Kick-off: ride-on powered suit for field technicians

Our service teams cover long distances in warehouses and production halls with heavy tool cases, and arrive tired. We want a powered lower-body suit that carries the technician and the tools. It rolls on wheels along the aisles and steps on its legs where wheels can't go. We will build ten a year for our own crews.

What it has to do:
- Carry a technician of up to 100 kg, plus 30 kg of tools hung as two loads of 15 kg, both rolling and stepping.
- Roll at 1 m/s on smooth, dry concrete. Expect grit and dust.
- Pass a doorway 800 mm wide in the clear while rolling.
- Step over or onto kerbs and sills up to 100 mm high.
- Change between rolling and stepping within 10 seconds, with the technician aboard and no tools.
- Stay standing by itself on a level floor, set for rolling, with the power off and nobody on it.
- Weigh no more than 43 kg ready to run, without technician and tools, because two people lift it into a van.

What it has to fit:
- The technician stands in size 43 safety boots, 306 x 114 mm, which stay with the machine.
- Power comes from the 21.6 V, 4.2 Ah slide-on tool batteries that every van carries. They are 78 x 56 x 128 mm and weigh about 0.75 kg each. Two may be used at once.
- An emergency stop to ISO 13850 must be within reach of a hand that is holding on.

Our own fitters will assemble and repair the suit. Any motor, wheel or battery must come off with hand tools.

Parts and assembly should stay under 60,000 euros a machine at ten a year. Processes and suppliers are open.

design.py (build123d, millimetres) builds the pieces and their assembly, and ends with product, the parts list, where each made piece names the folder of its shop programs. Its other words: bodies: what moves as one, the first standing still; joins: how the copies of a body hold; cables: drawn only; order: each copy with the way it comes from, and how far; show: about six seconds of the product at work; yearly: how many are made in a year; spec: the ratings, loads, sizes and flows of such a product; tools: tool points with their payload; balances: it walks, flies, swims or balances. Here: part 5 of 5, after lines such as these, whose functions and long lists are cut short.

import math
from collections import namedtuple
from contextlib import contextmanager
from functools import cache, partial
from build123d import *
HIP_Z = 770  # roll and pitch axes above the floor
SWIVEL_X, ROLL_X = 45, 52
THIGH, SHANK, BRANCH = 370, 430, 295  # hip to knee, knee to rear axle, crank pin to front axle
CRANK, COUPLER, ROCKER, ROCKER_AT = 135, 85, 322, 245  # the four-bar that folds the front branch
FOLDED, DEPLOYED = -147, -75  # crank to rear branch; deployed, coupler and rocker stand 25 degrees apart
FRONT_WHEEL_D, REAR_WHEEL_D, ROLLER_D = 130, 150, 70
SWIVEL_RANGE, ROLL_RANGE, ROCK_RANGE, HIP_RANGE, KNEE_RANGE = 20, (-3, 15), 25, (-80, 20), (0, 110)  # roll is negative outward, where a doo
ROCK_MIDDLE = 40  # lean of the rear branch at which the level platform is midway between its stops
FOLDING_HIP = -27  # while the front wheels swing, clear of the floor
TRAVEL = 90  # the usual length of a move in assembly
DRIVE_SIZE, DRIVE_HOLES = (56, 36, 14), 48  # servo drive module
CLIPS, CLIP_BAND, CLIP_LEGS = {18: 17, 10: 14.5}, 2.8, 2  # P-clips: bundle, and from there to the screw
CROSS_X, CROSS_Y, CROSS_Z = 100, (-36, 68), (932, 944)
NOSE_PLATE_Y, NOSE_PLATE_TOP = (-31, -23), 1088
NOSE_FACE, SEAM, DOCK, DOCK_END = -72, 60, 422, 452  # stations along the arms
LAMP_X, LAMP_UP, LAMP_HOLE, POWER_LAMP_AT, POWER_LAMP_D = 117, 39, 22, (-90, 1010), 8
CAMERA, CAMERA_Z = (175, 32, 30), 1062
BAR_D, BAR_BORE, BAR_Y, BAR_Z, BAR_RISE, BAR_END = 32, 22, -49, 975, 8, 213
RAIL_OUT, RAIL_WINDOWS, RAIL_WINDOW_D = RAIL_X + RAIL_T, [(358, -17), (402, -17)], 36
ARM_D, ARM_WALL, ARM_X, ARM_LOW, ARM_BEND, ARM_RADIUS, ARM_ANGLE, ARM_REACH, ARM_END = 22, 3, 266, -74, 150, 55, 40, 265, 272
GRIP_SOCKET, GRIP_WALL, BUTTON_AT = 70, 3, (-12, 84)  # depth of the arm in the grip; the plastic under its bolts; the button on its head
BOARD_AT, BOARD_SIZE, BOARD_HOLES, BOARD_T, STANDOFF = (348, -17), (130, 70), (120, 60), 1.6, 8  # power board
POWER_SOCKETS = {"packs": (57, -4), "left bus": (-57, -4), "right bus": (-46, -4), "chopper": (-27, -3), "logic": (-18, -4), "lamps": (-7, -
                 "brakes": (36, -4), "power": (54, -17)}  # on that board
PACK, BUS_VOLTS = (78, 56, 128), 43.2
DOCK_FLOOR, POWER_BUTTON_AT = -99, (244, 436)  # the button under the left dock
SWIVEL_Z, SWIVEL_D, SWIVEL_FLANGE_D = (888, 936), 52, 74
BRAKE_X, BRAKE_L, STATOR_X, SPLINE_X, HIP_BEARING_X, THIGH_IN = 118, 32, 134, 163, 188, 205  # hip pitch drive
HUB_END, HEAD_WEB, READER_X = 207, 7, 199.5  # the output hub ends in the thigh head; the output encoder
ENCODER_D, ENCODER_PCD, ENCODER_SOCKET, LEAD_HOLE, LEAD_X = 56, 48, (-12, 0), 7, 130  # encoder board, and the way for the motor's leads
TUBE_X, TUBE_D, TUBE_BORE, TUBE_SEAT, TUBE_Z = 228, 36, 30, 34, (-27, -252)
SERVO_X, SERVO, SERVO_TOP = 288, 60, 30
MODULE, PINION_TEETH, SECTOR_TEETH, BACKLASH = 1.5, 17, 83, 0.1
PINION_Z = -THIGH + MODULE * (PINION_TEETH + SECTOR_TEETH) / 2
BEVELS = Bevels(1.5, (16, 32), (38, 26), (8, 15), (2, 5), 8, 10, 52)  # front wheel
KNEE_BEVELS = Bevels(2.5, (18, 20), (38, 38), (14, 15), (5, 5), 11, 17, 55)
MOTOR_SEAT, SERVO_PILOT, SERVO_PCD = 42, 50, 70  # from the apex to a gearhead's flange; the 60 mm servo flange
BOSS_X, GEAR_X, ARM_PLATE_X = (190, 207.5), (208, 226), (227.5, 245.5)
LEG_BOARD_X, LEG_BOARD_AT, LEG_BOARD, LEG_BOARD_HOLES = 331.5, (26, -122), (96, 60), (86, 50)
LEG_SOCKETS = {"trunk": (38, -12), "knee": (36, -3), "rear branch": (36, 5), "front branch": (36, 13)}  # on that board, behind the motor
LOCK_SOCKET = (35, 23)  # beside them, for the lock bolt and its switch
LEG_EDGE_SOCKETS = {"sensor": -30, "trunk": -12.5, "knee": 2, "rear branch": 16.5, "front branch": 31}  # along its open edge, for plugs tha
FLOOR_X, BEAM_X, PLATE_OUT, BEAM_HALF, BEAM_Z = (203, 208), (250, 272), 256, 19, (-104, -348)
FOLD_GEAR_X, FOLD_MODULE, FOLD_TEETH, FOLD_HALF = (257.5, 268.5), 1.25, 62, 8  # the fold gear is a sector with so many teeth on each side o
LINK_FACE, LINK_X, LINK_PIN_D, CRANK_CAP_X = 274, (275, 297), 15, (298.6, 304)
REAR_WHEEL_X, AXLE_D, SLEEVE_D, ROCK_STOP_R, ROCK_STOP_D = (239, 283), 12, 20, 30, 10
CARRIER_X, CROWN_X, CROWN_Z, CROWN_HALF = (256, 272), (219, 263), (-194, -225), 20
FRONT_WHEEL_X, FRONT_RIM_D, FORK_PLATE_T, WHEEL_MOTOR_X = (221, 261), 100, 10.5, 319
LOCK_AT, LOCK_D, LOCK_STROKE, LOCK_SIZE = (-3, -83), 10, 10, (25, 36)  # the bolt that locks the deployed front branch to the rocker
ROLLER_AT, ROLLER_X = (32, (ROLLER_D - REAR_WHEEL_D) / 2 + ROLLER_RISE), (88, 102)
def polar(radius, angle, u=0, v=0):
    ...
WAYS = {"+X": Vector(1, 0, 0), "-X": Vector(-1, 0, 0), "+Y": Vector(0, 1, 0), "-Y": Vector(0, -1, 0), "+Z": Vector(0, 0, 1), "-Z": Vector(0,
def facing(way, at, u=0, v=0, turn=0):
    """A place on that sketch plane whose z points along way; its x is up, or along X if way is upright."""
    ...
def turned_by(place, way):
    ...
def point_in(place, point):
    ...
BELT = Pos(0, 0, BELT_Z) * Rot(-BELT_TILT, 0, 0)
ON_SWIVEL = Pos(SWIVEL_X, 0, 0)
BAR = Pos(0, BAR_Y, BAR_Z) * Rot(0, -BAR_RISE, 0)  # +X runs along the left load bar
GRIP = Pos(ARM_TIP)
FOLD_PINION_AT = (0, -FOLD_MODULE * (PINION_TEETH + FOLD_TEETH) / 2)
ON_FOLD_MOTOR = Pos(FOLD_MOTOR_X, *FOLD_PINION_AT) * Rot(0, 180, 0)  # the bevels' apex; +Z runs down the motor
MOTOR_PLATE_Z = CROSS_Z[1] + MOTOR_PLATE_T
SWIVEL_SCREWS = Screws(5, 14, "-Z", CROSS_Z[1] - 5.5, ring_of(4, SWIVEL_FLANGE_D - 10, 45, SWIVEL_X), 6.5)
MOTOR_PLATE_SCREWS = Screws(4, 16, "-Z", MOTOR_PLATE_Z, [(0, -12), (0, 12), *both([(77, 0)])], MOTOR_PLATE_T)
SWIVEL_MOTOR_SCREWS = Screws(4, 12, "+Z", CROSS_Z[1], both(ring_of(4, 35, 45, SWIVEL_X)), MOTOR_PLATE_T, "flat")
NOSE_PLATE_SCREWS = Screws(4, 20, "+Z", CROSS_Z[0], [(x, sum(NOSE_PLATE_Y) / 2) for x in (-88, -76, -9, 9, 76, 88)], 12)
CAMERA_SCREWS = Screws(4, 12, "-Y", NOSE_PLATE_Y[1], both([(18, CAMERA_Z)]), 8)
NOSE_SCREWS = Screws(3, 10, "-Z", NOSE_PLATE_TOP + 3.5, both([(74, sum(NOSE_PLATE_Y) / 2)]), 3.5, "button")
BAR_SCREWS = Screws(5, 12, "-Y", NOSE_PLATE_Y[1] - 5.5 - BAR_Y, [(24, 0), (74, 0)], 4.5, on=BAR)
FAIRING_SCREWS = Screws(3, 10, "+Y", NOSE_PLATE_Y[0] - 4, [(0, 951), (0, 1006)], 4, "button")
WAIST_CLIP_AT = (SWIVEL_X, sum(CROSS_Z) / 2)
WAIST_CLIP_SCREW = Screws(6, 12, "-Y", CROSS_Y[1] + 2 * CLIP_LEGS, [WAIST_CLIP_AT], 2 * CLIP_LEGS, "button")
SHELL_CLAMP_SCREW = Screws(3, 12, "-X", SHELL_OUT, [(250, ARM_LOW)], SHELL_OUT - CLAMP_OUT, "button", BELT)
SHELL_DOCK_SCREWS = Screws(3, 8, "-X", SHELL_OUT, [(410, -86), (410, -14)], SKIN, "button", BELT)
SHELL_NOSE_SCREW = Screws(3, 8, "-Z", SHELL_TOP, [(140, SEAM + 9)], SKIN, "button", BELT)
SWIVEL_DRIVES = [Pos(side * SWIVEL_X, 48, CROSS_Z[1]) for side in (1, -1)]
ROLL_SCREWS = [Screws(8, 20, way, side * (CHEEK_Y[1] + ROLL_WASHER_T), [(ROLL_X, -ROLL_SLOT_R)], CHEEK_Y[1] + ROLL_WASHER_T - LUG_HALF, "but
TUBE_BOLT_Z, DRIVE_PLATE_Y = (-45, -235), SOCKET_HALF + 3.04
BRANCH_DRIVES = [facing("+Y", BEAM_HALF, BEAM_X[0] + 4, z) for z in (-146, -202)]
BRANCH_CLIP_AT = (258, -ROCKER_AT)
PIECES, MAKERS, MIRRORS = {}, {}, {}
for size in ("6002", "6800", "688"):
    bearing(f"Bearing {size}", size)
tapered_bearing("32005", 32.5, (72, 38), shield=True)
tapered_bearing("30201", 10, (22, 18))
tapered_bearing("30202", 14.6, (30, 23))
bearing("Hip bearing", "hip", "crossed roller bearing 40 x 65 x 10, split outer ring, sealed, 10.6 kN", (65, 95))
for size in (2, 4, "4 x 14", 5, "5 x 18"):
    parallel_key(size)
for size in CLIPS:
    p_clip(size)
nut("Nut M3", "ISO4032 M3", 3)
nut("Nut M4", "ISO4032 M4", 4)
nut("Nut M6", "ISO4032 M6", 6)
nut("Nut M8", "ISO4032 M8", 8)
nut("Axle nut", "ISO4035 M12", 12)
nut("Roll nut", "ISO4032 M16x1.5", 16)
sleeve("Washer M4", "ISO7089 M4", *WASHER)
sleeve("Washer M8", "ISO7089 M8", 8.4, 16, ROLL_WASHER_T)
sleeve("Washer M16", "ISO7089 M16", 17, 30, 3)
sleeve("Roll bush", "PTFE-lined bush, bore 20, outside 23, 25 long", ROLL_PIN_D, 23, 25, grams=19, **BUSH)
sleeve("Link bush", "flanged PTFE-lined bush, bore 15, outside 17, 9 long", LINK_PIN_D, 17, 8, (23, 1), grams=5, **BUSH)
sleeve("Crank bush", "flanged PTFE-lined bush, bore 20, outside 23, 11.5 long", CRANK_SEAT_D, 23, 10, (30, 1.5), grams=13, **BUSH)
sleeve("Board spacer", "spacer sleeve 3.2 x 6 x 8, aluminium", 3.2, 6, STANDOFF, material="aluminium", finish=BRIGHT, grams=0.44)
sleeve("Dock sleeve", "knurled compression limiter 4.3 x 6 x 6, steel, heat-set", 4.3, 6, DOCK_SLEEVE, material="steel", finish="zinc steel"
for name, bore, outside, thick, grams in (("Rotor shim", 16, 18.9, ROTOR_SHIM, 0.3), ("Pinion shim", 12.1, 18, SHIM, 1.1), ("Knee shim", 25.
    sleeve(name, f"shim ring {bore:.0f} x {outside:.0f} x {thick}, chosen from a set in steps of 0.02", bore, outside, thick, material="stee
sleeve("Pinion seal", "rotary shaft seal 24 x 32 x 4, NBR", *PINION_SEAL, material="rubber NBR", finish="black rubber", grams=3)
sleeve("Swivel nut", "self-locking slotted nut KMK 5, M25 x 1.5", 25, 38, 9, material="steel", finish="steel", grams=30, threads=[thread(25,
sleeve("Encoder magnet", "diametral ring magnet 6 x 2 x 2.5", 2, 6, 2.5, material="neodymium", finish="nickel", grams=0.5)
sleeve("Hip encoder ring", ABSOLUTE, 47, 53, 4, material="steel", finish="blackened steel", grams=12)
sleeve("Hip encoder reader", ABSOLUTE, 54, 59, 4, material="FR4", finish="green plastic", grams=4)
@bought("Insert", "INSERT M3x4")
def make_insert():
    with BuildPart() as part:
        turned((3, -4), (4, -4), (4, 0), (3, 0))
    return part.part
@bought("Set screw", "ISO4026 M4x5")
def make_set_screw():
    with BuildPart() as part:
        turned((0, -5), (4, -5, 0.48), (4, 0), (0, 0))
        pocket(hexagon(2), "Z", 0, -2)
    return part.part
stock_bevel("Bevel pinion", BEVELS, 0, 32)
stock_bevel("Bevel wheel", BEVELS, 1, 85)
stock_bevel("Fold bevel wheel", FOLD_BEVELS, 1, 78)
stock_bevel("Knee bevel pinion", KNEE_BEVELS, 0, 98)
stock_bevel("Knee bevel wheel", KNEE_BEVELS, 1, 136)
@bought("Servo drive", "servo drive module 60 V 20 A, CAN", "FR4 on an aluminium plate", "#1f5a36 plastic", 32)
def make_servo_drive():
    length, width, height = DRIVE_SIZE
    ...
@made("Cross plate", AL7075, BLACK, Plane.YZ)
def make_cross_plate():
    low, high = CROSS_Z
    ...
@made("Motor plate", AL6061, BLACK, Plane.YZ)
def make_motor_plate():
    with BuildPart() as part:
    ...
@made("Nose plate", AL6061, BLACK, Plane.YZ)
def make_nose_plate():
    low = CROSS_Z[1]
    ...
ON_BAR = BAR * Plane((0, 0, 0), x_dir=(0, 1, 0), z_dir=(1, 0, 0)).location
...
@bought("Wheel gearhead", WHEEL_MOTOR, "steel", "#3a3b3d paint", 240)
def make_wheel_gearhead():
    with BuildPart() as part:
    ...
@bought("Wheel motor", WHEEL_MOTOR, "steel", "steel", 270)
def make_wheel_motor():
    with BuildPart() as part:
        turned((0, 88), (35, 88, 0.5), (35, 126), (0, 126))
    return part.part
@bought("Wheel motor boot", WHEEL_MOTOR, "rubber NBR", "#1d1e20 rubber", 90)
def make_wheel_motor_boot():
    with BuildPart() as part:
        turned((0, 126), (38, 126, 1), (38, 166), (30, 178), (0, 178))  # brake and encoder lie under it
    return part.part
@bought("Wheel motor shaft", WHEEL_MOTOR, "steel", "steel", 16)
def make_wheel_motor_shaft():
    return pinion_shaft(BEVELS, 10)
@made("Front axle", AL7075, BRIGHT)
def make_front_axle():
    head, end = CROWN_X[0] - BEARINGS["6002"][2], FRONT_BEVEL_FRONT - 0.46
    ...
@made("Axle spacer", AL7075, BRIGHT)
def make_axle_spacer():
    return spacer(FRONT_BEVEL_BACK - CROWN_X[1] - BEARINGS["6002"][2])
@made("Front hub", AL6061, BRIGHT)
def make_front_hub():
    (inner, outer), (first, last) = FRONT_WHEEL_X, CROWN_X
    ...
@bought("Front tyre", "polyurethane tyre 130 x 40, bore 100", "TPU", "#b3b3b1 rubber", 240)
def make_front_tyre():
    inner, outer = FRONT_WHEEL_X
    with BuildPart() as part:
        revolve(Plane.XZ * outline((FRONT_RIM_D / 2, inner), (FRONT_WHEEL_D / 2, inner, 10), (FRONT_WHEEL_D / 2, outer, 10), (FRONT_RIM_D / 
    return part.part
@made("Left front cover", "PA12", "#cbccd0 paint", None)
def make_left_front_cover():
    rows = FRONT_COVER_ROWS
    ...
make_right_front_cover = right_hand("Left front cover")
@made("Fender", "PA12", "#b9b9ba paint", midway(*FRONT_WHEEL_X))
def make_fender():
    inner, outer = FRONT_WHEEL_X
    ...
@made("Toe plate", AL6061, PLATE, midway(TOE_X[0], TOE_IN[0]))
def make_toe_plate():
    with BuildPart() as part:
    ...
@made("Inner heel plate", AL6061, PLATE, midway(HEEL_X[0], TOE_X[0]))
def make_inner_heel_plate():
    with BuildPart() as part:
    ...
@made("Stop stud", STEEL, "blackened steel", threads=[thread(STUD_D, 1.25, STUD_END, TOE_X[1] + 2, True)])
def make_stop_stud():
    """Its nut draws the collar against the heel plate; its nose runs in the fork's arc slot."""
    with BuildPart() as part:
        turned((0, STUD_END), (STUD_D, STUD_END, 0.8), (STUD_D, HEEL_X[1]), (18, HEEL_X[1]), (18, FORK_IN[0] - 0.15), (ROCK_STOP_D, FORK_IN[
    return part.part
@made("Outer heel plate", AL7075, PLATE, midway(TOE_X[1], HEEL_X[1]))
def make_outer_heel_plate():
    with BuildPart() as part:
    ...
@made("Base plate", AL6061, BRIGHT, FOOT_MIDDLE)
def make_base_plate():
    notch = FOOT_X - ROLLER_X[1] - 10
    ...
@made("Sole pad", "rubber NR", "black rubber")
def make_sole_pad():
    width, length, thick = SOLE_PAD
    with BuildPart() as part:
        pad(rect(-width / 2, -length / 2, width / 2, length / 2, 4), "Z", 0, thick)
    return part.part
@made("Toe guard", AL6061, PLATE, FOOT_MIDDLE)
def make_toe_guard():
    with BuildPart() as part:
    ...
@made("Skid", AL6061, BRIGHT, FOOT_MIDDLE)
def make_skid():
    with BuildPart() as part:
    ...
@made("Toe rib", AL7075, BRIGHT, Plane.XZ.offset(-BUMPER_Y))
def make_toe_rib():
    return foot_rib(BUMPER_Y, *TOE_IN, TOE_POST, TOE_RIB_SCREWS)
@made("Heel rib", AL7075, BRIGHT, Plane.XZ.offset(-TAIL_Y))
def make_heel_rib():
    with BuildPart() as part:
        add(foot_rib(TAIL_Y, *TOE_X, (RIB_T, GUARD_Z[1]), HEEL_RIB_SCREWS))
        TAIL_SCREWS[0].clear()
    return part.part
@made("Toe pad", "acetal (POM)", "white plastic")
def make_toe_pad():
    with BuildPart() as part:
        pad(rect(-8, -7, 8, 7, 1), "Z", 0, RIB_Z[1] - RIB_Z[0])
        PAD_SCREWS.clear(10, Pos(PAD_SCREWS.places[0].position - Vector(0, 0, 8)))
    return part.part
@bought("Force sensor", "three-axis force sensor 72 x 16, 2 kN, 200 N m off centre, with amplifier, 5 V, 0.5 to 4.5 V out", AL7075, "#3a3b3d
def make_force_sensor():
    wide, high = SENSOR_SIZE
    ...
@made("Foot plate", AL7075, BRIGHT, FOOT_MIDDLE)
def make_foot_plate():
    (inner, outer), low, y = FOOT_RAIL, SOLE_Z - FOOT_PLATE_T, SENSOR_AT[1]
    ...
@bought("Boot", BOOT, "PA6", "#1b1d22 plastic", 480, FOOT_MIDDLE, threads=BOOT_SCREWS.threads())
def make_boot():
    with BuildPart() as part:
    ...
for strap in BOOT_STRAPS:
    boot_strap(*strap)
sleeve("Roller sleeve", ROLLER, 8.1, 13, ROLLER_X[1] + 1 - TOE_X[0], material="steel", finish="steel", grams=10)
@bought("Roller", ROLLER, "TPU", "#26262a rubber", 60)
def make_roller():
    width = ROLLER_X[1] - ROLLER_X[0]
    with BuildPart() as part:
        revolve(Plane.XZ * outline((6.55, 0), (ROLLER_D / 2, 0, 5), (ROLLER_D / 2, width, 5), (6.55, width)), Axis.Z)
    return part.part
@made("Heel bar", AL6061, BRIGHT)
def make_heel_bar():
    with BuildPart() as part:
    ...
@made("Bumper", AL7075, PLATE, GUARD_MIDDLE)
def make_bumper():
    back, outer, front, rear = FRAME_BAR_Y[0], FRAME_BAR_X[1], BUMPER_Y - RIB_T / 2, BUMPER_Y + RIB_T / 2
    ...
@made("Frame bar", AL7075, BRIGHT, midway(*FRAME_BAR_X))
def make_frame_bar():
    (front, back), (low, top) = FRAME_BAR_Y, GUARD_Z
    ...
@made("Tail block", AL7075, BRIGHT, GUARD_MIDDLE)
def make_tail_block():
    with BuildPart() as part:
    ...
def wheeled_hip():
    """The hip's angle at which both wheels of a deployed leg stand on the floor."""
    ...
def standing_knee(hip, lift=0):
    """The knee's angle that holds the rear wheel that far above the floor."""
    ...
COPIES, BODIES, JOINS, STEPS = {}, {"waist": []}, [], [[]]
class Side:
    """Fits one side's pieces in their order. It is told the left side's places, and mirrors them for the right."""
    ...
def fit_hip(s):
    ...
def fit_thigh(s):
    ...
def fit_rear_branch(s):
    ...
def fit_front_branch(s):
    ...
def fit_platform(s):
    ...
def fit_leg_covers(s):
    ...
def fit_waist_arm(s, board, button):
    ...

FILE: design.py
def fit_all():
    left, right = sides = Side("left"), Side("right")
    left.put("Cross plate", "+Z")
    for s in sides:
        s.put("Swivel housing", "-Z", ON_SWIVEL)
        s.screw(SWIVEL_SCREWS)
    with left.aside("nose frame", "+Z"):
        left.put("Nose plate", "+Z")
        left.step([left.add("Camera"), left.add("Camera window")], "-Y")
        left.screw(CAMERA_SCREWS)
        left.put("Power lamp", "-Y", facing("-Y", NOSE_PLATE_Y[0], *POWER_LAMP_AT))
        left.put("Bar fairing", "-Y")
        left.screw(FAIRING_SCREWS)
        for s in sides:
            with s.aside("load bar", "-Y"):
                s.put("Load bar", "-Y", ON_BAR)
                s.put("Bar socket", turned_by(BAR, WAYS["-X"]), ON_BAR)
                s.put("Bar plug", turned_by(BAR, WAYS["+X"]), ON_BAR * Pos(0, 0, BAR_END - 4), press="Load bar")
            s.screw(BAR_SCREWS)
    left.screw(NOSE_PLATE_SCREWS)
    for s in sides:
        with s.aside("leg", "-Z"):
            for fit in (fit_hip, fit_thigh, fit_rear_branch, fit_front_branch, fit_platform, fit_leg_covers):
                fit(s)
        s.bearing("Bearing 32005", {"+Z": 42, "+Y": TRAVEL}, facing("-Z", SWIVEL_NUT_Z, SWIVEL_X, 0), "swivel", "waist", "Swivel housing")
        s.join("Bearing 32005 inner ring", "Swivel spindle", "press")
        s.put("Swivel nut", "+Z", Pos(SWIVEL_X, 0, SWIVEL_NUT_Z), link="swivel")
    with left.aside("swivel motors", "+Z"):
        left.put("Motor plate", "+Z")
        for s in sides:
            place = Pos(SWIVEL_X, 0, MOTOR_PLATE_Z)
            s.step([s.add("Swivel motor", place), s.add("Swivel motor shaft", place * Rot(0, 0, s.swivel), "swivel")], "+Z")
        left.screw(SWIVEL_MOTOR_SCREWS)
    left.screw(MOTOR_PLATE_SCREWS)
    for s in sides:
        s.drive(SWIVEL_DRIVES[0])
        for k, (turn, way) in enumerate(((90, "+Y"), (-90, "-X"))):
            s.put("Cable clip 18", way, facing("+Y", CROSS_Y[1] + k * CLIP_LEGS, *WAIST_CLIP_AT, turn), 16)
        s.screw(WAIST_CLIP_SCREW)
    fit_waist_arm(left, "Power board", "Mode button")
    fit_waist_arm(right, "Vision computer", "Stop button")
    up, forward = turned_by(BELT, WAYS["+Z"]), turned_by(BELT, WAYS["-Y"])
    with left.aside("nose shell", up, 180):
        left.put("Nose shell", "-Y", BELT)
        right.last["Nose shell"] = left.last["Nose shell"]
        for s in sides:
            lamp = BELT * facing("-Y", NOSE_FACE, LAMP_X, LAMP_UP)
            s.inserts(SHELL_NOSE_SCREW, "Nose shell")
            s.step([s.add("Lamp bezel", lamp), s.add("Lamp lens", lamp, press="Lamp bezel")], forward)
            s.put("Lamp nut", -forward, lamp * Pos(0, 0, -6), 25)
    left.screw(NOSE_SCREWS)
    for s in sides:
        s.put("Left side shell", up, BELT, 180)
        s.screw(SHELL_NOSE_SCREW, SHELL_CLAMP_SCREW, SHELL_DOCK_SCREWS)
    return sides


SIDES = fit_all()

def copies(name):
    return [place * MAKERS[name]() for place in COPIES[name]]


if __name__ == "__main__":
    assembly = Compound(children=[
        *copies("Cross plate"),  # Cross plate
        *copies("Swivel housing"),  # Swivel housing
        *copies("Cap screw M5x14"),  # Cap screw M5x14
        *copies("Nose plate"),  # Nose plate
        *copies("Camera"),  # Camera
        *copies("Camera window"),  # Camera window
        *copies("Cap screw M4x12"),  # Cap screw M4x12
        *copies("Power lamp"),  # Power lamp
        *copies("Bar fairing"),  # Bar fairing
        *copies("Button screw M3x10"),  # Button screw M3x10
        *copies("Load bar"),  # Load bar
        *copies("Bar socket"),  # Bar socket
        *copies("Bar plug"),  # Bar plug
        *copies("Cap screw M5x12"),  # Cap screw M5x12
        *copies("Cap screw M4x20"),  # Cap screw M4x20
        *copies("Left outrigger"),  # Left outrigger
        *copies("Rotor shim"),  # Rotor shim
        *copies("Lead grommet"),  # Lead grommet
        *copies("Hip stator"),  # Hip stator
        *copies("Hip winding"),  # Hip winding
        *copies("Rotor shaft"),  # Rotor shaft
        *copies("Hip rotor"),  # Hip rotor
        *copies("Bearing 6800 inner ring"),  # Bearing 6800 inner ring
        *copies("Bearing 6800 outer ring"),  # Bearing 6800 outer ring
        *copies("Key 2 mm"),  # Key 2 mm
        *copies("Key 4 mm"),  # Key 4 mm
        *copies("Wave generator"),  # Wave generator
        *copies("Set screw"),  # Set screw
        *copies("Brake body"),  # Brake body
        *copies("Brake disc"),  # Brake disc
        *copies("Encoder magnet"),  # Encoder magnet
        *copies("Encoder board"),  # Encoder board
        *copies("Cap screw M3x40"),  # Cap screw M3x40
        *copies("Circular spline"),  # Circular spline
        *copies("Gear housing"),  # Gear housing
        *copies("Hip bearing inner ring"),  # Hip bearing inner ring
        *copies("Hip bearing outer ring"),  # Hip bearing outer ring
        *copies("Output hub"),  # Output hub
        *copies("Bearing 688 inner ring"),  # Bearing 688 inner ring
        *copies("Bearing 688 outer ring"),  # Bearing 688 outer ring
        *copies("Flexspline"),  # Flexspline
        *copies("Cup clamp"),  # Cup clamp
        *copies("Cap screw M6x16"),  # Cap screw M6x16
        *copies("Dowel 5x12"),  # Dowel 5x12
        *copies("Bearing retainer"),  # Bearing retainer
        *copies("Cap screw M4x55"),  # Cap screw M4x55
        *copies("Hip encoder reader"),  # Hip encoder reader
        *copies("Hip block"),  # Hip block
        *copies("Roll bush"),  # Roll bush
        *copies("Roll pin"),  # Roll pin
        *copies("Washer M16"),  # Washer M16
        *copies("Roll nut"),  # Roll nut
        *copies("Washer M8"),  # Washer M8
        *copies("Button screw M8x20"),  # Button screw M8x20
        *copies("Clevis"),  # Clevis
        *copies("Swivel spindle"),  # Swivel spindle
        *copies("Flat screw M4x16"),  # Flat screw M4x16
        *copies("Bearing 32005 inner ring"),  # Bearing 32005 inner ring
        *copies("Bearing 32005 outer ring"),  # Bearing 32005 outer ring
        *copies("Swivel spacer"),  # Swivel spacer
        *copies("Dowel 5x20"),  # Dowel 5x20
        *copies("Cap screw M5x16"),  # Cap screw M5x16
        *copies("Flat screw M8x25"),  # Flat screw M8x25
        *copies("Thigh head"),  # Thigh head
        *copies("Hip encoder ring"),  # Hip encoder ring
        *copies("Thigh tube"),  # Thigh tube
        *copies("Knee yoke"),  # Knee yoke
        *copies("Cable tie"),  # Cable tie
        *copies("Drive plate"),  # Drive plate
        *copies("Cable clip 18"),  # Cable clip 18
        *copies("Cap screw M6x55"),  # Cap screw M6x55
        *copies("Nut M6"),  # Nut M6
        *copies("Servo drive"),  # Servo drive
        *copies("Cap screw M3x8"),  # Cap screw M3x8
        *copies("Knee spacer"),  # Knee spacer
        *copies("Bearing 30201 inner ring"),  # Bearing 30201 inner ring
        *copies("Bearing 30201 outer ring"),  # Bearing 30201 outer ring
        *copies("Pinion seal"),  # Pinion seal
        *copies("Knee pinion"),  # Knee pinion
        *copies("Pinion shim"),  # Pinion shim
        *copies("Pinion shield"),  # Pinion shield
        *copies("Bearing 30202 inner ring"),  # Bearing 30202 inner ring
        *copies("Bearing 30202 outer ring"),  # Bearing 30202 outer ring
        *copies("Pinion cap"),  # Pinion cap
        *copies("Flat screw M5x16"),  # Flat screw M5x16
        *copies("Pinion spacer"),  # Pinion spacer
        *copies("Key 5 x 18 mm"),  # Key 5 x 18 mm
        *copies("Knee bevel wheel"),  # Knee bevel wheel
        *copies("End washer"),  # End washer
        *copies("Button screw M6x16"),  # Button screw M6x16
        *copies("Bevel box"),  # Bevel box
        *copies("Knee gearhead"),  # Knee gearhead
        *copies("Knee motor"),  # Knee motor
        *copies("Knee encoder cap"),  # Knee encoder cap
        *copies("Gearhead shaft"),  # Gearhead shaft
        *copies("Knee bevel pinion"),  # Knee bevel pinion
        *copies("Nip guard"),  # Nip guard
        *copies("Button screw M3x8"),  # Button screw M3x8
        *copies("Knee seal"),  # Knee seal
        *copies("Knee sector"),  # Knee sector
        *copies("Knee shim"),  # Knee shim
        *copies("Left rear branch"),  # Left rear branch
        *copies("Cable clip 10"),  # Cable clip 10
        *copies("Button screw M6x10"),  # Button screw M6x10
        *copies("Fold mount"),  # Fold mount
        *copies("Link bush"),  # Link bush
        *copies("Fold pinion"),  # Fold pinion
        *copies("Key 4 x 14 mm"),  # Key 4 x 14 mm
        *copies("Fold bevel wheel"),  # Fold bevel wheel
        *copies("Fold washer"),  # Fold washer
        *copies("Button screw M5x12"),  # Button screw M5x12
        *copies("Fold gearhead"),  # Fold gearhead
        *copies("Fold motor"),  # Fold motor
        *copies("Fold motor shaft"),  # Fold motor shaft
        *copies("Bevel pinion"),  # Bevel pinion
        *copies("Cap screw M3x10"),  # Cap screw M3x10
        *copies("Flat screw M4x14"),  # Flat screw M4x14
        *copies("Left knee housing"),  # Left knee housing
        *copies("Knee shaft"),  # Knee shaft
        *copies("Dowel 6x12"),  # Dowel 6x12
        *copies("Flat screw M5x12"),  # Flat screw M5x12
        *copies("Button screw M4x16"),  # Button screw M4x16
        *copies("Crank sleeve"),  # Crank sleeve
        *copies("Fold gear"),  # Fold gear
        *copies("Crank bush"),  # Crank bush
        *copies("Left fold guard"),  # Left fold guard
        *copies("Crank"),  # Crank
        *copies("Cap screw M5x20"),  # Cap screw M5x20
        *copies("Guard cap"),  # Guard cap
        *copies("Button screw M3x20"),  # Button screw M3x20
        *copies("Crank cap"),  # Crank cap
        *copies("Rocker"),  # Rocker
        *copies("Eye cover"),  # Eye cover
        *copies("Flat screw M3x8"),  # Flat screw M3x8
        *copies("Link pin"),  # Link pin
        *copies("Button screw M8x45"),  # Button screw M8x45
        *copies("Left front carrier"),  # Left front carrier
        *copies("Lock solenoid"),  # Lock solenoid
        *copies("Lock bolt"),  # Lock bolt
        *copies("Front hub"),  # Front hub
        *copies("Front tyre"),  # Front tyre
        *copies("Front axle"),  # Front axle
        *copies("Inner wheel plate"),  # Inner wheel plate
        *copies("Bearing 6002 inner ring"),  # Bearing 6002 inner ring
        *copies("Bearing 6002 outer ring"),  # Bearing 6002 outer ring
        *copies("Key 5 mm"),  # Key 5 mm
        *copies("Outer wheel plate"),  # Outer wheel plate
        *copies("Axle spacer"),  # Axle spacer
        *copies("Bevel wheel"),  # Bevel wheel
        *copies("Wheel gear case"),  # Wheel gear case
        *copies("Cap screw M4x45"),  # Cap screw M4x45
        *copies("Wheel gearhead"),  # Wheel gearhead
        *copies("Wheel motor"),  # Wheel motor
        *copies("Wheel motor boot"),  # Wheel motor boot
        *copies("Wheel motor shaft"),  # Wheel motor shaft
        *copies("Gear cap"),  # Gear cap
        *copies("Fender"),  # Fender
        *copies("Washer M4"),  # Washer M4
        *copies("Button screw M4x12"),  # Button screw M4x12
        *copies("Left front cover"),  # Left front cover
        *copies("Button screw M3x12"),  # Button screw M3x12
        *copies("Base plate"),  # Base plate
        *copies("Toe pad"),  # Toe pad
        *copies("Force sensor"),  # Force sensor
        *copies("Foot plate"),  # Foot plate
        *copies("Boot"),  # Boot
        *copies("Toe strap"),  # Toe strap
        *copies("Middle strap"),  # Middle strap
        *copies("Instep strap"),  # Instep strap
        *copies("Button screw M5x10"),  # Button screw M5x10
        *copies("Sole pad"),  # Sole pad
        *copies("Toe plate"),  # Toe plate
        *copies("Skid"),  # Skid
        *copies("Toe guard"),  # Toe guard
        *copies("Inner heel plate"),  # Inner heel plate
        *copies("Roller sleeve"),  # Roller sleeve
        *copies("Roller"),  # Roller
        *copies("Button screw M8x30"),  # Button screw M8x30
        *copies("Nut M8"),  # Nut M8
        *copies("Button screw M4x8"),  # Button screw M4x8
        *copies("Heel bar"),  # Heel bar
        *copies("Outer heel plate"),  # Outer heel plate
        *copies("Stop stud"),  # Stop stud
        *copies("Button screw M4x10"),  # Button screw M4x10
        *copies("Toe rib"),  # Toe rib
        *copies("Button screw M6x20"),  # Button screw M6x20
        *copies("Bumper"),  # Bumper
        *copies("Heel rib"),  # Heel rib
        *copies("Tail block"),  # Tail block
        *copies("Button screw M6x25"),  # Button screw M6x25
        *copies("Pivot sleeve"),  # Pivot sleeve
        *copies("Inner fork"),  # Inner fork
        *copies("Hub motor axle"),  # Hub motor axle
        *copies("Hub motor rim"),  # Hub motor rim
        *copies("Rear tyre"),  # Rear tyre
        *copies("Axle nut"),  # Axle nut
        *copies("Frame bar"),  # Frame bar
        *copies("Outer fork"),  # Outer fork
        *copies("Dowel 5x50"),  # Dowel 5x50
        *copies("Left front hip cover"),  # Left front hip cover
        *copies("Left rear hip cover"),  # Left rear hip cover
        *copies("Knee cap"),  # Knee cap
        *copies("Left thigh cover"),  # Left thigh cover
        *copies("Insert"),  # Insert
        *copies("Leg board"),  # Leg board
        *copies("Button screw M3x6"),  # Button screw M3x6
        *copies("Nut M3"),  # Nut M3
        *copies("Swivel nut"),  # Swivel nut
        *copies("Right outrigger"),  # Right outrigger
        *copies("Right rear branch"),  # Right rear branch
        *copies("Right knee housing"),  # Right knee housing
        *copies("Right fold guard"),  # Right fold guard
        *copies("Right front carrier"),  # Right front carrier
        *copies("Right front cover"),  # Right front cover
        *copies("Right front hip cover"),  # Right front hip cover
        *copies("Right rear hip cover"),  # Right rear hip cover
        *copies("Right thigh cover"),  # Right thigh cover
        *copies("Motor plate"),  # Motor plate
        *copies("Swivel motor"),  # Swivel motor
        *copies("Swivel motor shaft"),  # Swivel motor shaft
        *copies("Flat screw M4x12"),  # Flat screw M4x12
        *copies("Cap screw M4x16"),  # Cap screw M4x16
        *copies("Button screw M6x12"),  # Button screw M6x12
        *copies("Left waist spar"),  # Left waist spar
        *copies("Board rail"),  # Board rail
        *copies("Arm clamp"),  # Arm clamp
        *copies("Control arm"),  # Control arm
        *copies("Cap screw M5x30"),  # Cap screw M5x30
        *copies("Grip"),  # Grip
        *copies("Nut M4"),  # Nut M4
        *copies("Button screw M4x35"),  # Button screw M4x35
        *copies("Mode button"),  # Mode button
        *copies("Hip strap"),  # Hip strap
        *copies("Strap buckle"),  # Strap buckle
        *copies("Dowel 8x24"),  # Dowel 8x24
        *copies("Cap screw M6x30"),  # Cap screw M6x30
        *copies("Board spacer"),  # Board spacer
        *copies("Power board"),  # Power board
        *copies("Cap screw M3x14"),  # Cap screw M3x14
        *copies("Brake chopper"),  # Brake chopper

        *copies("Brake resistor"),  # Brake resistor
        *copies("Left battery dock"),  # Left battery dock
        *copies("Dock sleeve"),  # Dock sleeve
        *copies("Battery shoe"),  # Battery shoe
        *copies("Battery pack"),  # Battery pack
        *copies("Power button"),  # Power button
        *copies("Power button nut"),  # Power button nut
        *copies("Cap screw M6x25"),  # Cap screw M6x25
        *copies("Right waist spar"),  # Right waist spar
        *copies("Stop button"),  # Stop button
        *copies("Vision computer"),  # Vision computer
        *copies("Motion controller"),  # Motion controller
        *copies("Right battery dock"),  # Right battery dock
        *copies("Nose shell"),  # Nose shell
        *copies("Lamp bezel"),  # Lamp bezel
        *copies("Lamp lens"),  # Lamp lens
        *copies("Lamp nut"),  # Lamp nut
        *copies("Left side shell"),  # Left side shell
        *copies("Right side shell"),  # Right side shell
    ])


def mechanism(s):
    """One leg's joints, stops, loop, couples and drives."""
    name, last = s.body, s.last
    ranges = {"swivel": [-SWIVEL_RANGE - s.swivel, SWIVEL_RANGE - s.swivel], "hip": [end - s.hip for end in HIP_RANGE], "knee": [round(end - s.knee, 2) for end in KNEE_RANGE],
              "rock": [round(s.lean - ROCK_MIDDLE + end, 2) for end in (-ROCK_RANGE, ROCK_RANGE)]}

    def hinge(joint, on, moves, at, way="+X", link=None, **more):
        return {"name": name(joint), "type": "hinge", "on": name(on), "moves": name(moves), "at": s.point(link or moves, *at), "axis": s.axis(link or moves, way), **more}

    def copy(piece, link):
        return next(c for c in BODIES[name(link)] if c.startswith(piece.replace("Left", s.name.capitalize()) + "-"))

    def couple(follows, drive, ratio, *between, **more):
        return {"follows": name(follows), "drive": name(drive), "ratio": ratio, "between": [copy(*pair) for pair in between], **more}

    def drive(joint, fixed, moving, rated, peak, speed, brake):
        return {"joint": name(joint), "by": [last[fixed], last[moving]], "rated": rated, "peak": peak, "speed": speed, "brake": brake}

    lifted = {name("hip"): -60 - s.hip, name("knee"): round(100 - s.knee, 2)}
    link_x, wheel_x = sum(LINK_X) / 2, sum(REAR_WHEEL_X) / 2
    joints = [hinge("swivel", "waist", "swivel", (SWIVEL_X, 0, SWIVEL_Z[0] - HIP_Z), "+Z", range=ranges["swivel"]),
              hinge("roll", "swivel", "outrigger", (ROLL_X, 0, 0), "+Y", range=list(ROLL_RANGE), holds_by=[last["Left outrigger"], last["Hip block"]], after=lifted),
              hinge("hip", "outrigger", "thigh", (HIP_BEARING_X, 0, 0), range=ranges["hip"]),
              hinge("hip rotor", "outrigger", "hip rotor", (STATOR_X, 0, 0)),
              hinge("knee", "thigh", "rear branch", (sum(KNEE_CUP_X) / 2, 0, 0), range=ranges["knee"]),
              hinge("knee pinion", "thigh", "knee pinion", (GEAR_X[1], 0, PINION_Z)),
              hinge("knee motor shaft", "thigh", "knee motor shaft", (SERVO_X, 0, PINION_Z + MOTOR_SEAT), "+Z"),
              hinge("fold", "rear branch", "crank", (link_x, 0, 0), range=[0, DEPLOYED - FOLDED]),
              hinge("fold pinion", "rear branch", "fold pinion", (BEAM_X[0], *FOLD_PINION_AT)),
              hinge("fold motor shaft", "rear branch", "fold motor shaft", point_in(ON_FOLD_MOTOR, (0, 0, MOTOR_SEAT)), "-Z"),
              hinge("crank pin", "crank", "front branch", (link_x, 0, 0)),
              hinge("rocker", "rear branch", "rocker", (link_x, 0, 0)),
              {"name": name("lock"), "type": "slide", "on": name("front branch"), "moves": name("lock bolt"), "at": s.point("lock bolt", CARRIER_X[1], *LOCK_AT), "axis": s.way("lock bolt", "+X"),
               "range": [0, LOCK_STROKE], "after": {name("fold"): DEPLOYED - FOLDED}},
              hinge("front wheel", "front branch", "front wheel", (sum(FRONT_WHEEL_X) / 2, 0, -BRANCH)),
              hinge("wheel motor shaft", "front branch", "wheel motor shaft", (WHEEL_MOTOR_X, 0, MOTOR_SEAT - BRANCH), "+Z"),
              hinge("rear wheel", "rear branch", "rear wheel", (wheel_x, 0, -SHANK)),
              hinge("rock", "rear branch", "platform", (wheel_x, 0, 0), range=ranges["rock"], holds_by="load", after=lifted),
              hinge("roller", "platform", "roller", (sum(ROLLER_X) / 2, *ROLLER_AT))]
    stops = [{"joint": name(joint), "at": end, "between": between} for joint, ends, between in (
        ("roll", ROLL_RANGE, [last["Left outrigger"], copy(ROLL_SCREWS[0].name, "swivel")]),
        ("rock", ranges["rock"], [last["Stop stud"], last["Inner fork"]])) for end in ends]
    loops = [{"between": [name("rocker"), name("front branch")], "at": s.point("rocker", link_x, 0, ROCKER), "axis": s.axis("rocker", "+X")}]
    bevel, knee_bevel = (pair.teeth[1] / pair.teeth[0] for pair in (BEVELS, KNEE_BEVELS))
    couples = [couple("hip rotor", "hip", -160, ("Wave generator", "hip rotor"), ("Flexspline", "thigh"), unit=True),
               couple("knee pinion", "knee", -SECTOR_TEETH / PINION_TEETH, ("Knee pinion", "knee pinion"), ("Knee sector", "rear branch")),
               couple("knee motor shaft", "knee pinion", knee_bevel, ("Knee bevel pinion", "knee motor shaft"), ("Knee bevel wheel", "knee pinion")),
               couple("fold pinion", "fold", -FOLD_TEETH / PINION_TEETH, ("Fold pinion", "fold pinion"), ("Fold gear", "crank")),
               couple("fold motor shaft", "fold pinion", bevel, ("Bevel pinion", "fold motor shaft"), ("Fold bevel wheel", "fold pinion")),
               couple("wheel motor shaft", "front wheel", bevel, ("Bevel pinion", "wheel motor shaft"), ("Bevel wheel", "front wheel"))]
    drives = [drive("swivel", "Swivel motor", "Swivel motor shaft", 15, 30, 60, False), drive("hip", "Hip stator", "Hip rotor", 84, 176, 100, True),
              drive("knee", "Knee gearhead", "Gearhead shaft", 160, 260, 95, True),  # the servo could give 200 and 320; its drive limits it to what the gears bear
              drive("fold", "Fold gearhead", "Fold motor shaft", 54, 80, 30, True), drive("lock", "Lock solenoid", "Lock bolt", 10, 25, 200, True),
              drive("front wheel", "Wheel gearhead", "Wheel motor shaft", 6, 12, 990, True), drive("rear wheel", "Hub motor axle", "Hub motor rim", 6, 15, 860, True)]
    return {"joints": joints, "stops": stops, "loops": loops, "couples": couples, "drives": drives}


# Electrics. Supply: two 21.6 V packs in series, 43.2 V, each with its own protection; 30 A fuse on the power board.
#   Brake rail, 24 V 5 A: ten brakes take 3.75 A, and a lock bolt 0.83 A; the bolts are thrown one after the other. Logic rail, 12 V 3 A: computers, camera, lamps and relay coils take 2.2 A.
#     Both come from converters on the power board, which only the power button feeds, behind a 5 A fuse. With that button open, the coils are dead and all three relays drop.
#   Motor bus, 43 V 30 A, behind two DC relays in series. Red and black leads take it to each swivel and each hip drive, and each leg's trunk to its leg board, which has a 15 A fuse for each outlet.
#     The brake chopper hangs on the bus behind the relays, and turns what the motors give back above 54 V into heat in its resistor.
#   Stop button: each of its two contacts starts one channel of a delay relay on the power board, which the logic rail feeds. For 1.2 s the drives slow the wheels and hold the joints.
#     Then one channel opens the relay coils' plus and shuts the brake rail's converter down, the other opens their minus. The drives are then dead and the brakes shut.
#     A third relay on the same channels switches the brake rail, and the precharge, which bridges the second DC relay only. The motion controller reads both contacts and the voltage behind each relay.
#     When the mode button is pressed after a stop, and all three have been seen open, it closes the first relay, then the third, and the second once the bus has charged.
#   Swivel motor and absolute encoder: drive on the cross plate, short lead. Hip motor, Hall sensors, brake and both encoders: drive on the waist spar, hip loop.
#   Knee motor, brake and encoder: drive behind the thigh tube, black loop. Fold motor, brake and encoder: upper drive on the rear branch. Hub motor and brake: lower drive, looped on from the upper one.
#   Front wheel motor, brake and encoder: drive in the front branch, fed by the sleeve outside the links; black hose to the motor.
#   Lock solenoid and its switch: two transistors and an input of the leg board, by a five-core lead in the same sleeve.
#   Every drive gives 20 A and has a brake output; all hang on two CAN buses of the motion controller, as do the leg boards, which read the force sensors.
#   Each leg board takes brake rail and CAN from its trunk, and passes both on by a four-pole plug for each outlet.
#   Sticks, triggers and mode button: through the arms to the motion controller. Camera: USB to the vision computer. Lamps and computers: logic rail. No fan.
#   A grey lead beside a red and black pair carries CAN and the brake rail; elsewhere their cores lie in the sleeves that are drawn
def run_of(link, *points):
    return [(link, point) for point in points]


def power_socket(name, height, along=0):
    """A run that leaves a socket of the power board, from that far above the board."""
    y, z = POWER_SOCKETS[name]
    return run_of("belt", *[(RAIL_OUT + STANDOFF + BOARD_T + up, BOARD_AT[0] + y - back, BOARD_AT[1] + z + along) for up, back in ((height, 0), (height + 12, 6))])


def leg_socket(name, along=0):
    y, z = LEG_SOCKETS[name]
    return run_of("upright plugs", (0, y - 2.5 + along, -z))


def leg_edge_socket(name, lane):
    """A run that leaves a socket on the leg board's open edge, and passes behind the motor."""
    y, edge = LEG_EDGE_SOCKETS[name], LEG_BOARD[1] / 2
    return run_of("flat plugs", (0, y, edge - 4), (0, y + 6, edge + 10 + 2 * lane), (0, 46 + lane, edge + 8 + 2 * lane)) + run_of("upright plugs", (0, 56 + lane, 12))


def over_the_nose(lane, rise=0):
    """From the left arm of the waist to the right one, under the shells' top."""
    half = [(262 + 8 * lane, 280, 36), (250 + 8 * lane, 205 - 3 * lane, 42), (176 + 6 * lane, 120 - 7 * lane, 44), (90, 98 - 9 * lane, 46)]
    return run_of("belt", *[(x, y, z + rise) for x, y, z in half], *[(-x, y, z + rise) for x, y, z in half[::-1]])


def through_clip(link, x, face, z, side, bundle=18, off=(0, 0)):
    """Downward through the P-clip whose screw is at x, z on that face, and whose loop lies to that side of it."""
    return run_of(link, *[(x + side * CLIPS[bundle] + off[0], face + bundle / 2 + CLIP_BAND + off[1], z + along) for along in (10, -10)])


def other_way(run):
    return [(link, (-x, y, z)) for link, (x, y, z) in run]


SPIRAL, SLEEVE, LEAD, RED, SIGNAL = "#8f9294 plastic", "black rubber", "#1a1a1a plastic", "#c8281e plastic", "#55575a plastic"
IN_GRIP = [point_in(BELT.inverse() * GRIP, (0, BUTTON_AT[0], z)) for z in (BUTTON_AT[1] - 30, 24)]
ARM_RUN, STICK_RUN = (run_of("belt", *IN_GRIP, *[(ARM_X + aside, *polar(reach, 180 - ARM_ANGLE, ARM_BEND, ARM_LOW)) for reach in (ARM_REACH - 8, 200, 140, 24)],
                             (ARM_X + aside, ARM_BEND + 1, ARM_LOW + 3.3), *[(ARM_X + aside, y, ARM_LOW) for y in (ARM_BEND + 24, ARM_END + 4)], (end, 296, -60)) for aside, end in ((4.8, 278), (-4.8, 254)))
TRUNK_TOP, HIP_LOOP_TOP = run_of("waist", (62, 82, 975)), run_of("waist", (28, 84, 975))


def past_the_knee(*off):
    return through_clip("thigh", TUBE_X, DRIVE_PLATE_Y, TUBE_BOLT_Z[1], -1, off=off)


def knee_loop(lane):
    """The slack that leads need when the knee is straight."""
    return run_of("thigh", (228 + lane, 52, -280), (276 + lane, 66, -296)) + run_of("knee loop", *[(310 + lane, 60, z) for z in (16, -16)]) + run_of("rear branch", (292 + lane, 62, -100))


def on_drive(link, place, along, side):
    """The end of a lead in one of a drive's two sockets."""
    return run_of(link, point_in(place, (along, 13 * side, DRIVE_SIZE[2])))


def to_the_branch(shift, *off):
    """From the leg board past the knee to the rear branch."""
    return run_of("thigh", (296, 52 + shift, -146), (234 + shift, 47, -182)) + past_the_knee(*off) + knee_loop(shift) + run_of("rear branch", (272 + shift, 48, -124))


def looped_on(lane):
    """From the upper drive on the rear branch to the lower one."""
    upper, lower = BRANCH_DRIVES
    return on_drive("rear branch", upper, -16 + 3 * lane, 1) + run_of("rear branch", point_in(upper, (-31, 15, 26 + 3.5 * lane))) + on_drive("rear branch", lower, 2 - 3 * lane, 1)


def down_the_branch(*off):
    return through_clip("rear branch", BRANCH_CLIP_AT[0], BEAM_HALF, BRANCH_CLIP_AT[1], -1, 10, off)


TO_BOARD = run_of("belt", (176, 118, 32), (248, 205, 31), (262, 262, 22))
LAMP_RUN = run_of("belt", (LAMP_X, NOSE_FACE + 24, LAMP_UP), (126, 30, 38)) + TO_BOARD
ON_COMPUTER = run_of("belt", (262, 286, 6), (255, 296, 0))
FROM_PACK = run_of("belt", (265, DOCK_END, -61), (266, 430, -60))
RIGHT_BUS = run_of("belt", (272, 256, 10), (264, 244, -16))
TO_FRONT_BRANCH = (run_of("thigh", (296, 62, -164), (236, 56, -186)) + past_the_knee(0, 3.5) + run_of("thigh", (240, 58, -284), (304, 66, -318)) + run_of("rear branch", (324, 50, -72))
                   + run_of("front branch", (320, 30, -50), (314, -18, -22), (290, -30, -35), (264, -26, -40), (246, -30, -62)))
# The trunk hangs in a bight behind the hip: over 420 mm between its clips, of which the highest step, with the leg swivelled in, takes 400
TRUNK_BIGHT = run_of("outrigger", (66, 86, 104), (84, 104, 42), (136, 118, 24), (184, 112, 62)) + run_of("thigh", (228, 86, 68), (247, 46, 18))
CABLES = [
    (18, SPIRAL, TRUNK_TOP + through_clip("waist", SWIVEL_X, CROSS_Y[1], WAIST_CLIP_AT[1], 1) + TRUNK_BIGHT
     + through_clip("thigh", TUBE_X, DRIVE_PLATE_Y, TUBE_BOLT_Z[0], 1) + run_of("thigh", (266, 52, -86), (298, 60, -100)) + leg_socket("trunk")),
    (18, SPIRAL, HIP_LOOP_TOP + through_clip("waist", SWIVEL_X, CROSS_Y[1] + CLIP_LEGS, WAIST_CLIP_AT[1], -1) + run_of("swivel", (18, 62, 66), (14, 54, 4))
     + run_of("outrigger", (32, 44, -46), (72, 15, -47), (110, 0, -41))),
    (20, SLEEVE, run_of("thigh", (296, 30, 0), (306, 84, -4), (310, 134, -46), (310, 156, -116), (310, 146, -180), (310, 116, -198), (310, 92, -166), (292, 72, -128), (246, 44, -122))),
    (6, SLEEVE, leg_socket("knee") + run_of("thigh", (298, 46, -116), (266, 44, -142), (241, 39, -140))),
    (10, SLEEVE, leg_socket("front branch") + TO_FRONT_BRANCH + run_of("front branch", (245, -33, -108))),
    (4, LEAD, run_of("upright plugs", (0, LOCK_SOCKET[0] - 5, -LOCK_SOCKET[1])) + TO_FRONT_BRANCH
     + run_of("front branch", (236, -32, -84), (216, -22, -92), (208, -8, -86), (CARRIER_X[0] - LOCK_SIZE[1], *LOCK_AT))),
    (3, SIGNAL, leg_socket("rear branch") + to_the_branch(10, 6.8, -1.2) + on_drive("rear branch", BRANCH_DRIVES[0], -5, 1)),
    (3, SIGNAL, looped_on(0)),
    (4, SIGNAL, TRUNK_TOP + run_of("waist", (100, 104, 984), (140, 130, 982)) + on_drive("waist", HIP_DRIVE, -14, 1)),
    (18, SLEEVE, run_of("front branch", (WHEEL_MOTOR_X, 0, -118), (WHEEL_MOTOR_X, -12, -94), (320, -52, -84), (320, -88, -120), (310, -94, -170), (282, -70, -196), (246, -63, -194), (232, -59, -172), (239, -46, -146))),
    (7, SLEEVE, on_drive("rear branch", BRANCH_DRIVES[1], -12, 1) + run_of("rear branch", (254, 39, -224)) + down_the_branch(1.4, 0) + run_of("rear branch", (258, 31, -296), (292, 30, -352), (322, 24, -400), (330, 6, -426), (AXLE_X[1], 0, -SHANK))),
    (5, SLEEVE, run_of("rear branch", point_in(ON_FOLD_MOTOR, (0, 0, FOLD_MOTOR_END)), (224, 8, -232), (226, 34, -216), (232, 40, -176), (241, 33, -156))),
    (4, LEAD, run_of("platform", (186, -20, -37), (208, 30, -32), (230, 46, -14), (232, 42, 26)) + run_of("rear branch", (232, 28, -362), (239, 28, -296)) + down_the_branch(-3, 0)[::-1]
     + run_of("rear branch", (242, 42, -212), (252, 44, -176), (266, 48, -122)) + knee_loop(-8)[::-1] + past_the_knee(-4, -4)[::-1]
     + run_of("thigh", (228, 44, -186), (296, 56, -160)) + leg_edge_socket("sensor", 4)[::-1]),
    *[(3, LEAD, leg_edge_socket(name, 3 - k) + leg_socket(name)) for k, name in enumerate(LEG_SOCKETS)],
    (3, LEAD, run_of("outrigger", *[(READER_X + 2, 0, z) for z in (29.5, 42)], (196, 0, 48), (170, 0, 49), (141, 0, 48.2), (124, 0, 42), (108, 12, 33), (92, 10, 32), (78, 14, 20), (77, 14, -10),
                     (88, 8, -34), (110, 0, -41))),
    (5, LEAD, run_of("outrigger", (LEAD_X, 32, 0), (LEAD_X, 36, 0), (LEAD_X - 1.5, 40, 0), (BRAKE_X + 2, 41.7, 0), (104, 40.7, 2), (86, 42, -2), (73, 47, -24), (58, 32, -48))),
    (4, LEAD, run_of("outrigger", (81, 0, ENCODER_SOCKET[0]), (77, 0, -26), (88, 2, -36), (110, 0, -41))),
    (5, LEAD, run_of("waist", (SWIVEL_X, 0, MOTOR_PLATE_Z + 110), (SWIVEL_X, 18, 1068), (SWIVEL_X - 4, 38, 1030), (SWIVEL_X - 7, 35, CROSS_Z[1] + DRIVE_SIZE[2]))),
    (6, LEAD, HIP_LOOP_TOP + run_of("belt", (80, 96, 22), (140, 108, 14)) + on_drive("waist", HIP_DRIVE, -7, -1)),
    (8, SLEEVE, run_of("waist", (SWIVEL_X - 7, 61, CROSS_Z[1] + DRIVE_SIZE[2]), (46, 72, 976)) + TRUNK_TOP),
]
ONE_SIDED = {"left": [(8, SLEEVE, TRUNK_TOP + run_of("waist", (0, 88, 994)) + other_way(TRUNK_TOP)),
                      (8, SLEEVE, power_socket("packs", 15) + run_of("belt", (280, 400, 14), (270, 380, 32)) + over_the_nose(0) + other_way(run_of("belt", (266, 392, 30), (276, 419, -6), (274, 420, -44)) + FROM_PACK[::-1])),
                      (8, SLEEVE, power_socket("right bus", 15, 3.6) + over_the_nose(1)[:-1] + other_way(RIGHT_BUS)),
                      (5, LEAD, power_socket("logic", 10) + over_the_nose(2)[:-1] + other_way(ON_COMPUTER)),
                      (5, LEAD, power_socket("stop", 7) + run_of("belt", (280, 332, -25), (286, 312, 0)) + over_the_nose(3) + other_way(run_of("belt", (288, 300, -20)) + ARM_RUN[::-1])),
                      (5, LEAD, ARM_RUN + run_of("belt", (288, 300, -10)) + over_the_nose(1, 8)[:-1] + other_way(run_of("belt", (236, 270, 42), (225, 300, 16), (228, 306, -5)))),
                      (4, LEAD, power_socket("control", 7) + run_of("belt", (277, 320, -14)) + over_the_nose(2, 8)[:-1] + other_way(run_of("belt", (240, 276, 38), (224, 308, 14), (228, 314, -5)))),
                      (6, SLEEVE, power_socket("chopper", 15) + run_of("belt", (282, 296, 14), (258, 290, 32), (232, 292, 28), (225, 300, 8), (228, 306, -4))),
                      (5, SLEEVE, run_of("belt", (228, 318, -4), (226, 334, 8), (231, 349, 12))),
                      (5, LEAD, power_socket("brakes", 10) + run_of("belt", (286, 336, -22), (284, 312, -8), (274, 290, 16)) + TO_BOARD[::-1] + run_of("belt", (96, 94, 30)) + TRUNK_TOP),
                      (4, LEAD, run_of("belt", (*POWER_BUTTON_AT, DOCK_FLOOR + 33), (254, 426, -59), (274, 414, -50)) + power_socket("power", 10)[:1]),
                      (4, SLEEVE, LAMP_RUN + run_of("belt", (274, 310, -6)) + power_socket("lamps", 7)[::-1])],
             "right": [(4, LEAD, run_of("waist", (53, NOSE_PLATE_Y[0], CAMERA_Z), (66, -4, CAMERA_Z), (96, 40, 1040)) + TO_BOARD + ON_COMPUTER),
                       (4, SLEEVE, LAMP_RUN + ON_COMPUTER),
                       (4, SLEEVE, run_of("waist", (-POWER_LAMP_AT[0], NOSE_PLATE_Y[1], POWER_LAMP_AT[1]), (96, 30, 1020)) + TO_BOARD + ON_COMPUTER),
                       (6, SLEEVE, run_of("belt", (228, 293, -10), (226, 266, 26), (224, 215, 29), (170, 140, 29), (112, 98, 32), (84, 92, 26)) + TRUNK_TOP),
                       (4, LEAD, STICK_RUN + run_of("belt", (246, 310, -60), (234, 312, -56), (228, 306, -30))),
                       (4, LEAD, run_of("belt", (228, 318, -12), (229, 346, -15), (244, 358, -17), (252, 358, -17)))]}
for colour, shift in ((RED, 0), (LEAD, 5)):
    pole = 7.2 * (not shift)
    under_the_arm = run_of("belt", (263 + shift, 222, -22)) + run_of("waist", (236, 162, 928 + shift), (198, 126, 897 + 2 * shift), (168, 84, 890 + 2 * shift), (132, 74, 903 + shift),
                                                                     (90, 78, 920 + shift), (80, 70, 954), (46 - shift, 62, CROSS_Z[1] + DRIVE_SIZE[2]))
    to_the_hip = run_of("belt", (262 + shift, 226, -6), (236, 190, -4 + shift), (190, 150, -4 + shift)) + on_drive("waist", HIP_DRIVE, -shift, 1)
    ONE_SIDED["left"] += [(3.5, colour, run_of("belt", (262 + shift, DOCK_END, -61), (264 + shift, 428, -58), (280, 414, -36 + pole)) + power_socket("packs", 15, pole)[:1]),
                          *[(3.5, colour, power_socket("left bus", 15, pole) + run) for run in (under_the_arm, to_the_hip)]]
    ONE_SIDED["right"] += [(3.5, colour, RIGHT_BUS[1:] + run) for run in (under_the_arm, to_the_hip)]
    CABLES += [(3, colour, leg_socket("rear branch", shift - 2.5) + to_the_branch(shift, 0.7 * shift, -4.5) + on_drive("rear branch", BRANCH_DRIVES[0], 2 - 0.7 * shift, 1)),
               (3, colour, looped_on(1 + shift / 5))]


def cable(s, d, finish, run):
    points = [Vector(s.point(link, *point)) for link, point in run]
    ways = [((points[k + 1] - p).normalized() if k < len(run) - 1 else Vector()) + ((p - points[k - 1]).normalized() if k else Vector()) for k, p in enumerate(points)]
    return {"d": d, "finish": finish, "through": [[s.body(link), point, way.normalized()] for (link, _), point, way in zip(run, points, ways)]}


def leg_to(s, hip, knee, **more):
    """The joint values that set a leg to those angles, with its platform level."""
    values = {"hip": hip - s.hip, "knee": knee - s.knee, "rock": s.lean - hip - knee, **more}
    return {s.body(joint.replace("_", " ")): round(value, 2) for joint, value in values.items()}


def show():
    left, right = SIDES
    rolling, crouch = wheeled_hip(), standing_knee(FOLDING_HIP)
    settling = [FOLDING_HIP + (rolling - FOLDING_HIP) * k / 4 for k in range(1, 5)]  # the rear wheels stay on the floor meanwhile
    wheels = {"front wheel": FRONT_WHEEL_D, "rear wheel": REAR_WHEEL_D, "roller": ROLLER_D}
    moves = [(leg_to(left, -36, 88, swivel=6), 0.8), (leg_to(left, FOLDING_HIP, crouch, swivel=-left.swivel), 0.7),
             (leg_to(right, -48, 96, swivel=8), 0.7), (leg_to(right, FOLDING_HIP, crouch, swivel=-right.swivel), 0.7),
             ({s.body("fold"): DEPLOYED - FOLDED for s in SIDES}, 2.5), *[({s.body("lock"): LOCK_STROKE}, 0.1) for s in SIDES],
             *[(leg_to(left, hip, standing_knee(hip)) | leg_to(right, hip, standing_knee(hip)), 0.25) for hip in settling],
             ({s.body(wheel): round(540 * REAR_WHEEL_D / d) for s in SIDES for wheel, d in wheels.items()}, 1.2)]
    return [{"move": move, "seconds": seconds} for move, seconds in moves]


def plain(value):
    """Vectors as lists."""
    if isinstance(value, dict):
        return {key: plain(v) for key, v in value.items()}
    return [plain(v) for v in value] if isinstance(value, (list, tuple, Vector)) else round(value, 7) if isinstance(value, float) else value


MECHANISM = [mechanism(s) for s in SIDES]

product = {
    "name": "Powered suit",
    "yearly": 10,
    "pieces": plain(PIECES),
    "bodies": BODIES,
    "joins": JOINS,
    **{key: MECHANISM[0][key] + MECHANISM[1][key] for key in MECHANISM[0]},
    "tools": [{"on": s.last["Load bar"], "at": s.point("waist", *point_in(BAR, (150, 0, 0))), "payload_kg": 15} for s in SIDES],
    "balances": True,
    "cables": plain([cable(s, *entry) for s in SIDES for entry in CABLES + ONE_SIDED[s.name]]),
    "order": STEPS[0],
    "show": show(),
    "spec": {"grams": 43000, "volts": BUS_VOLTS},
}
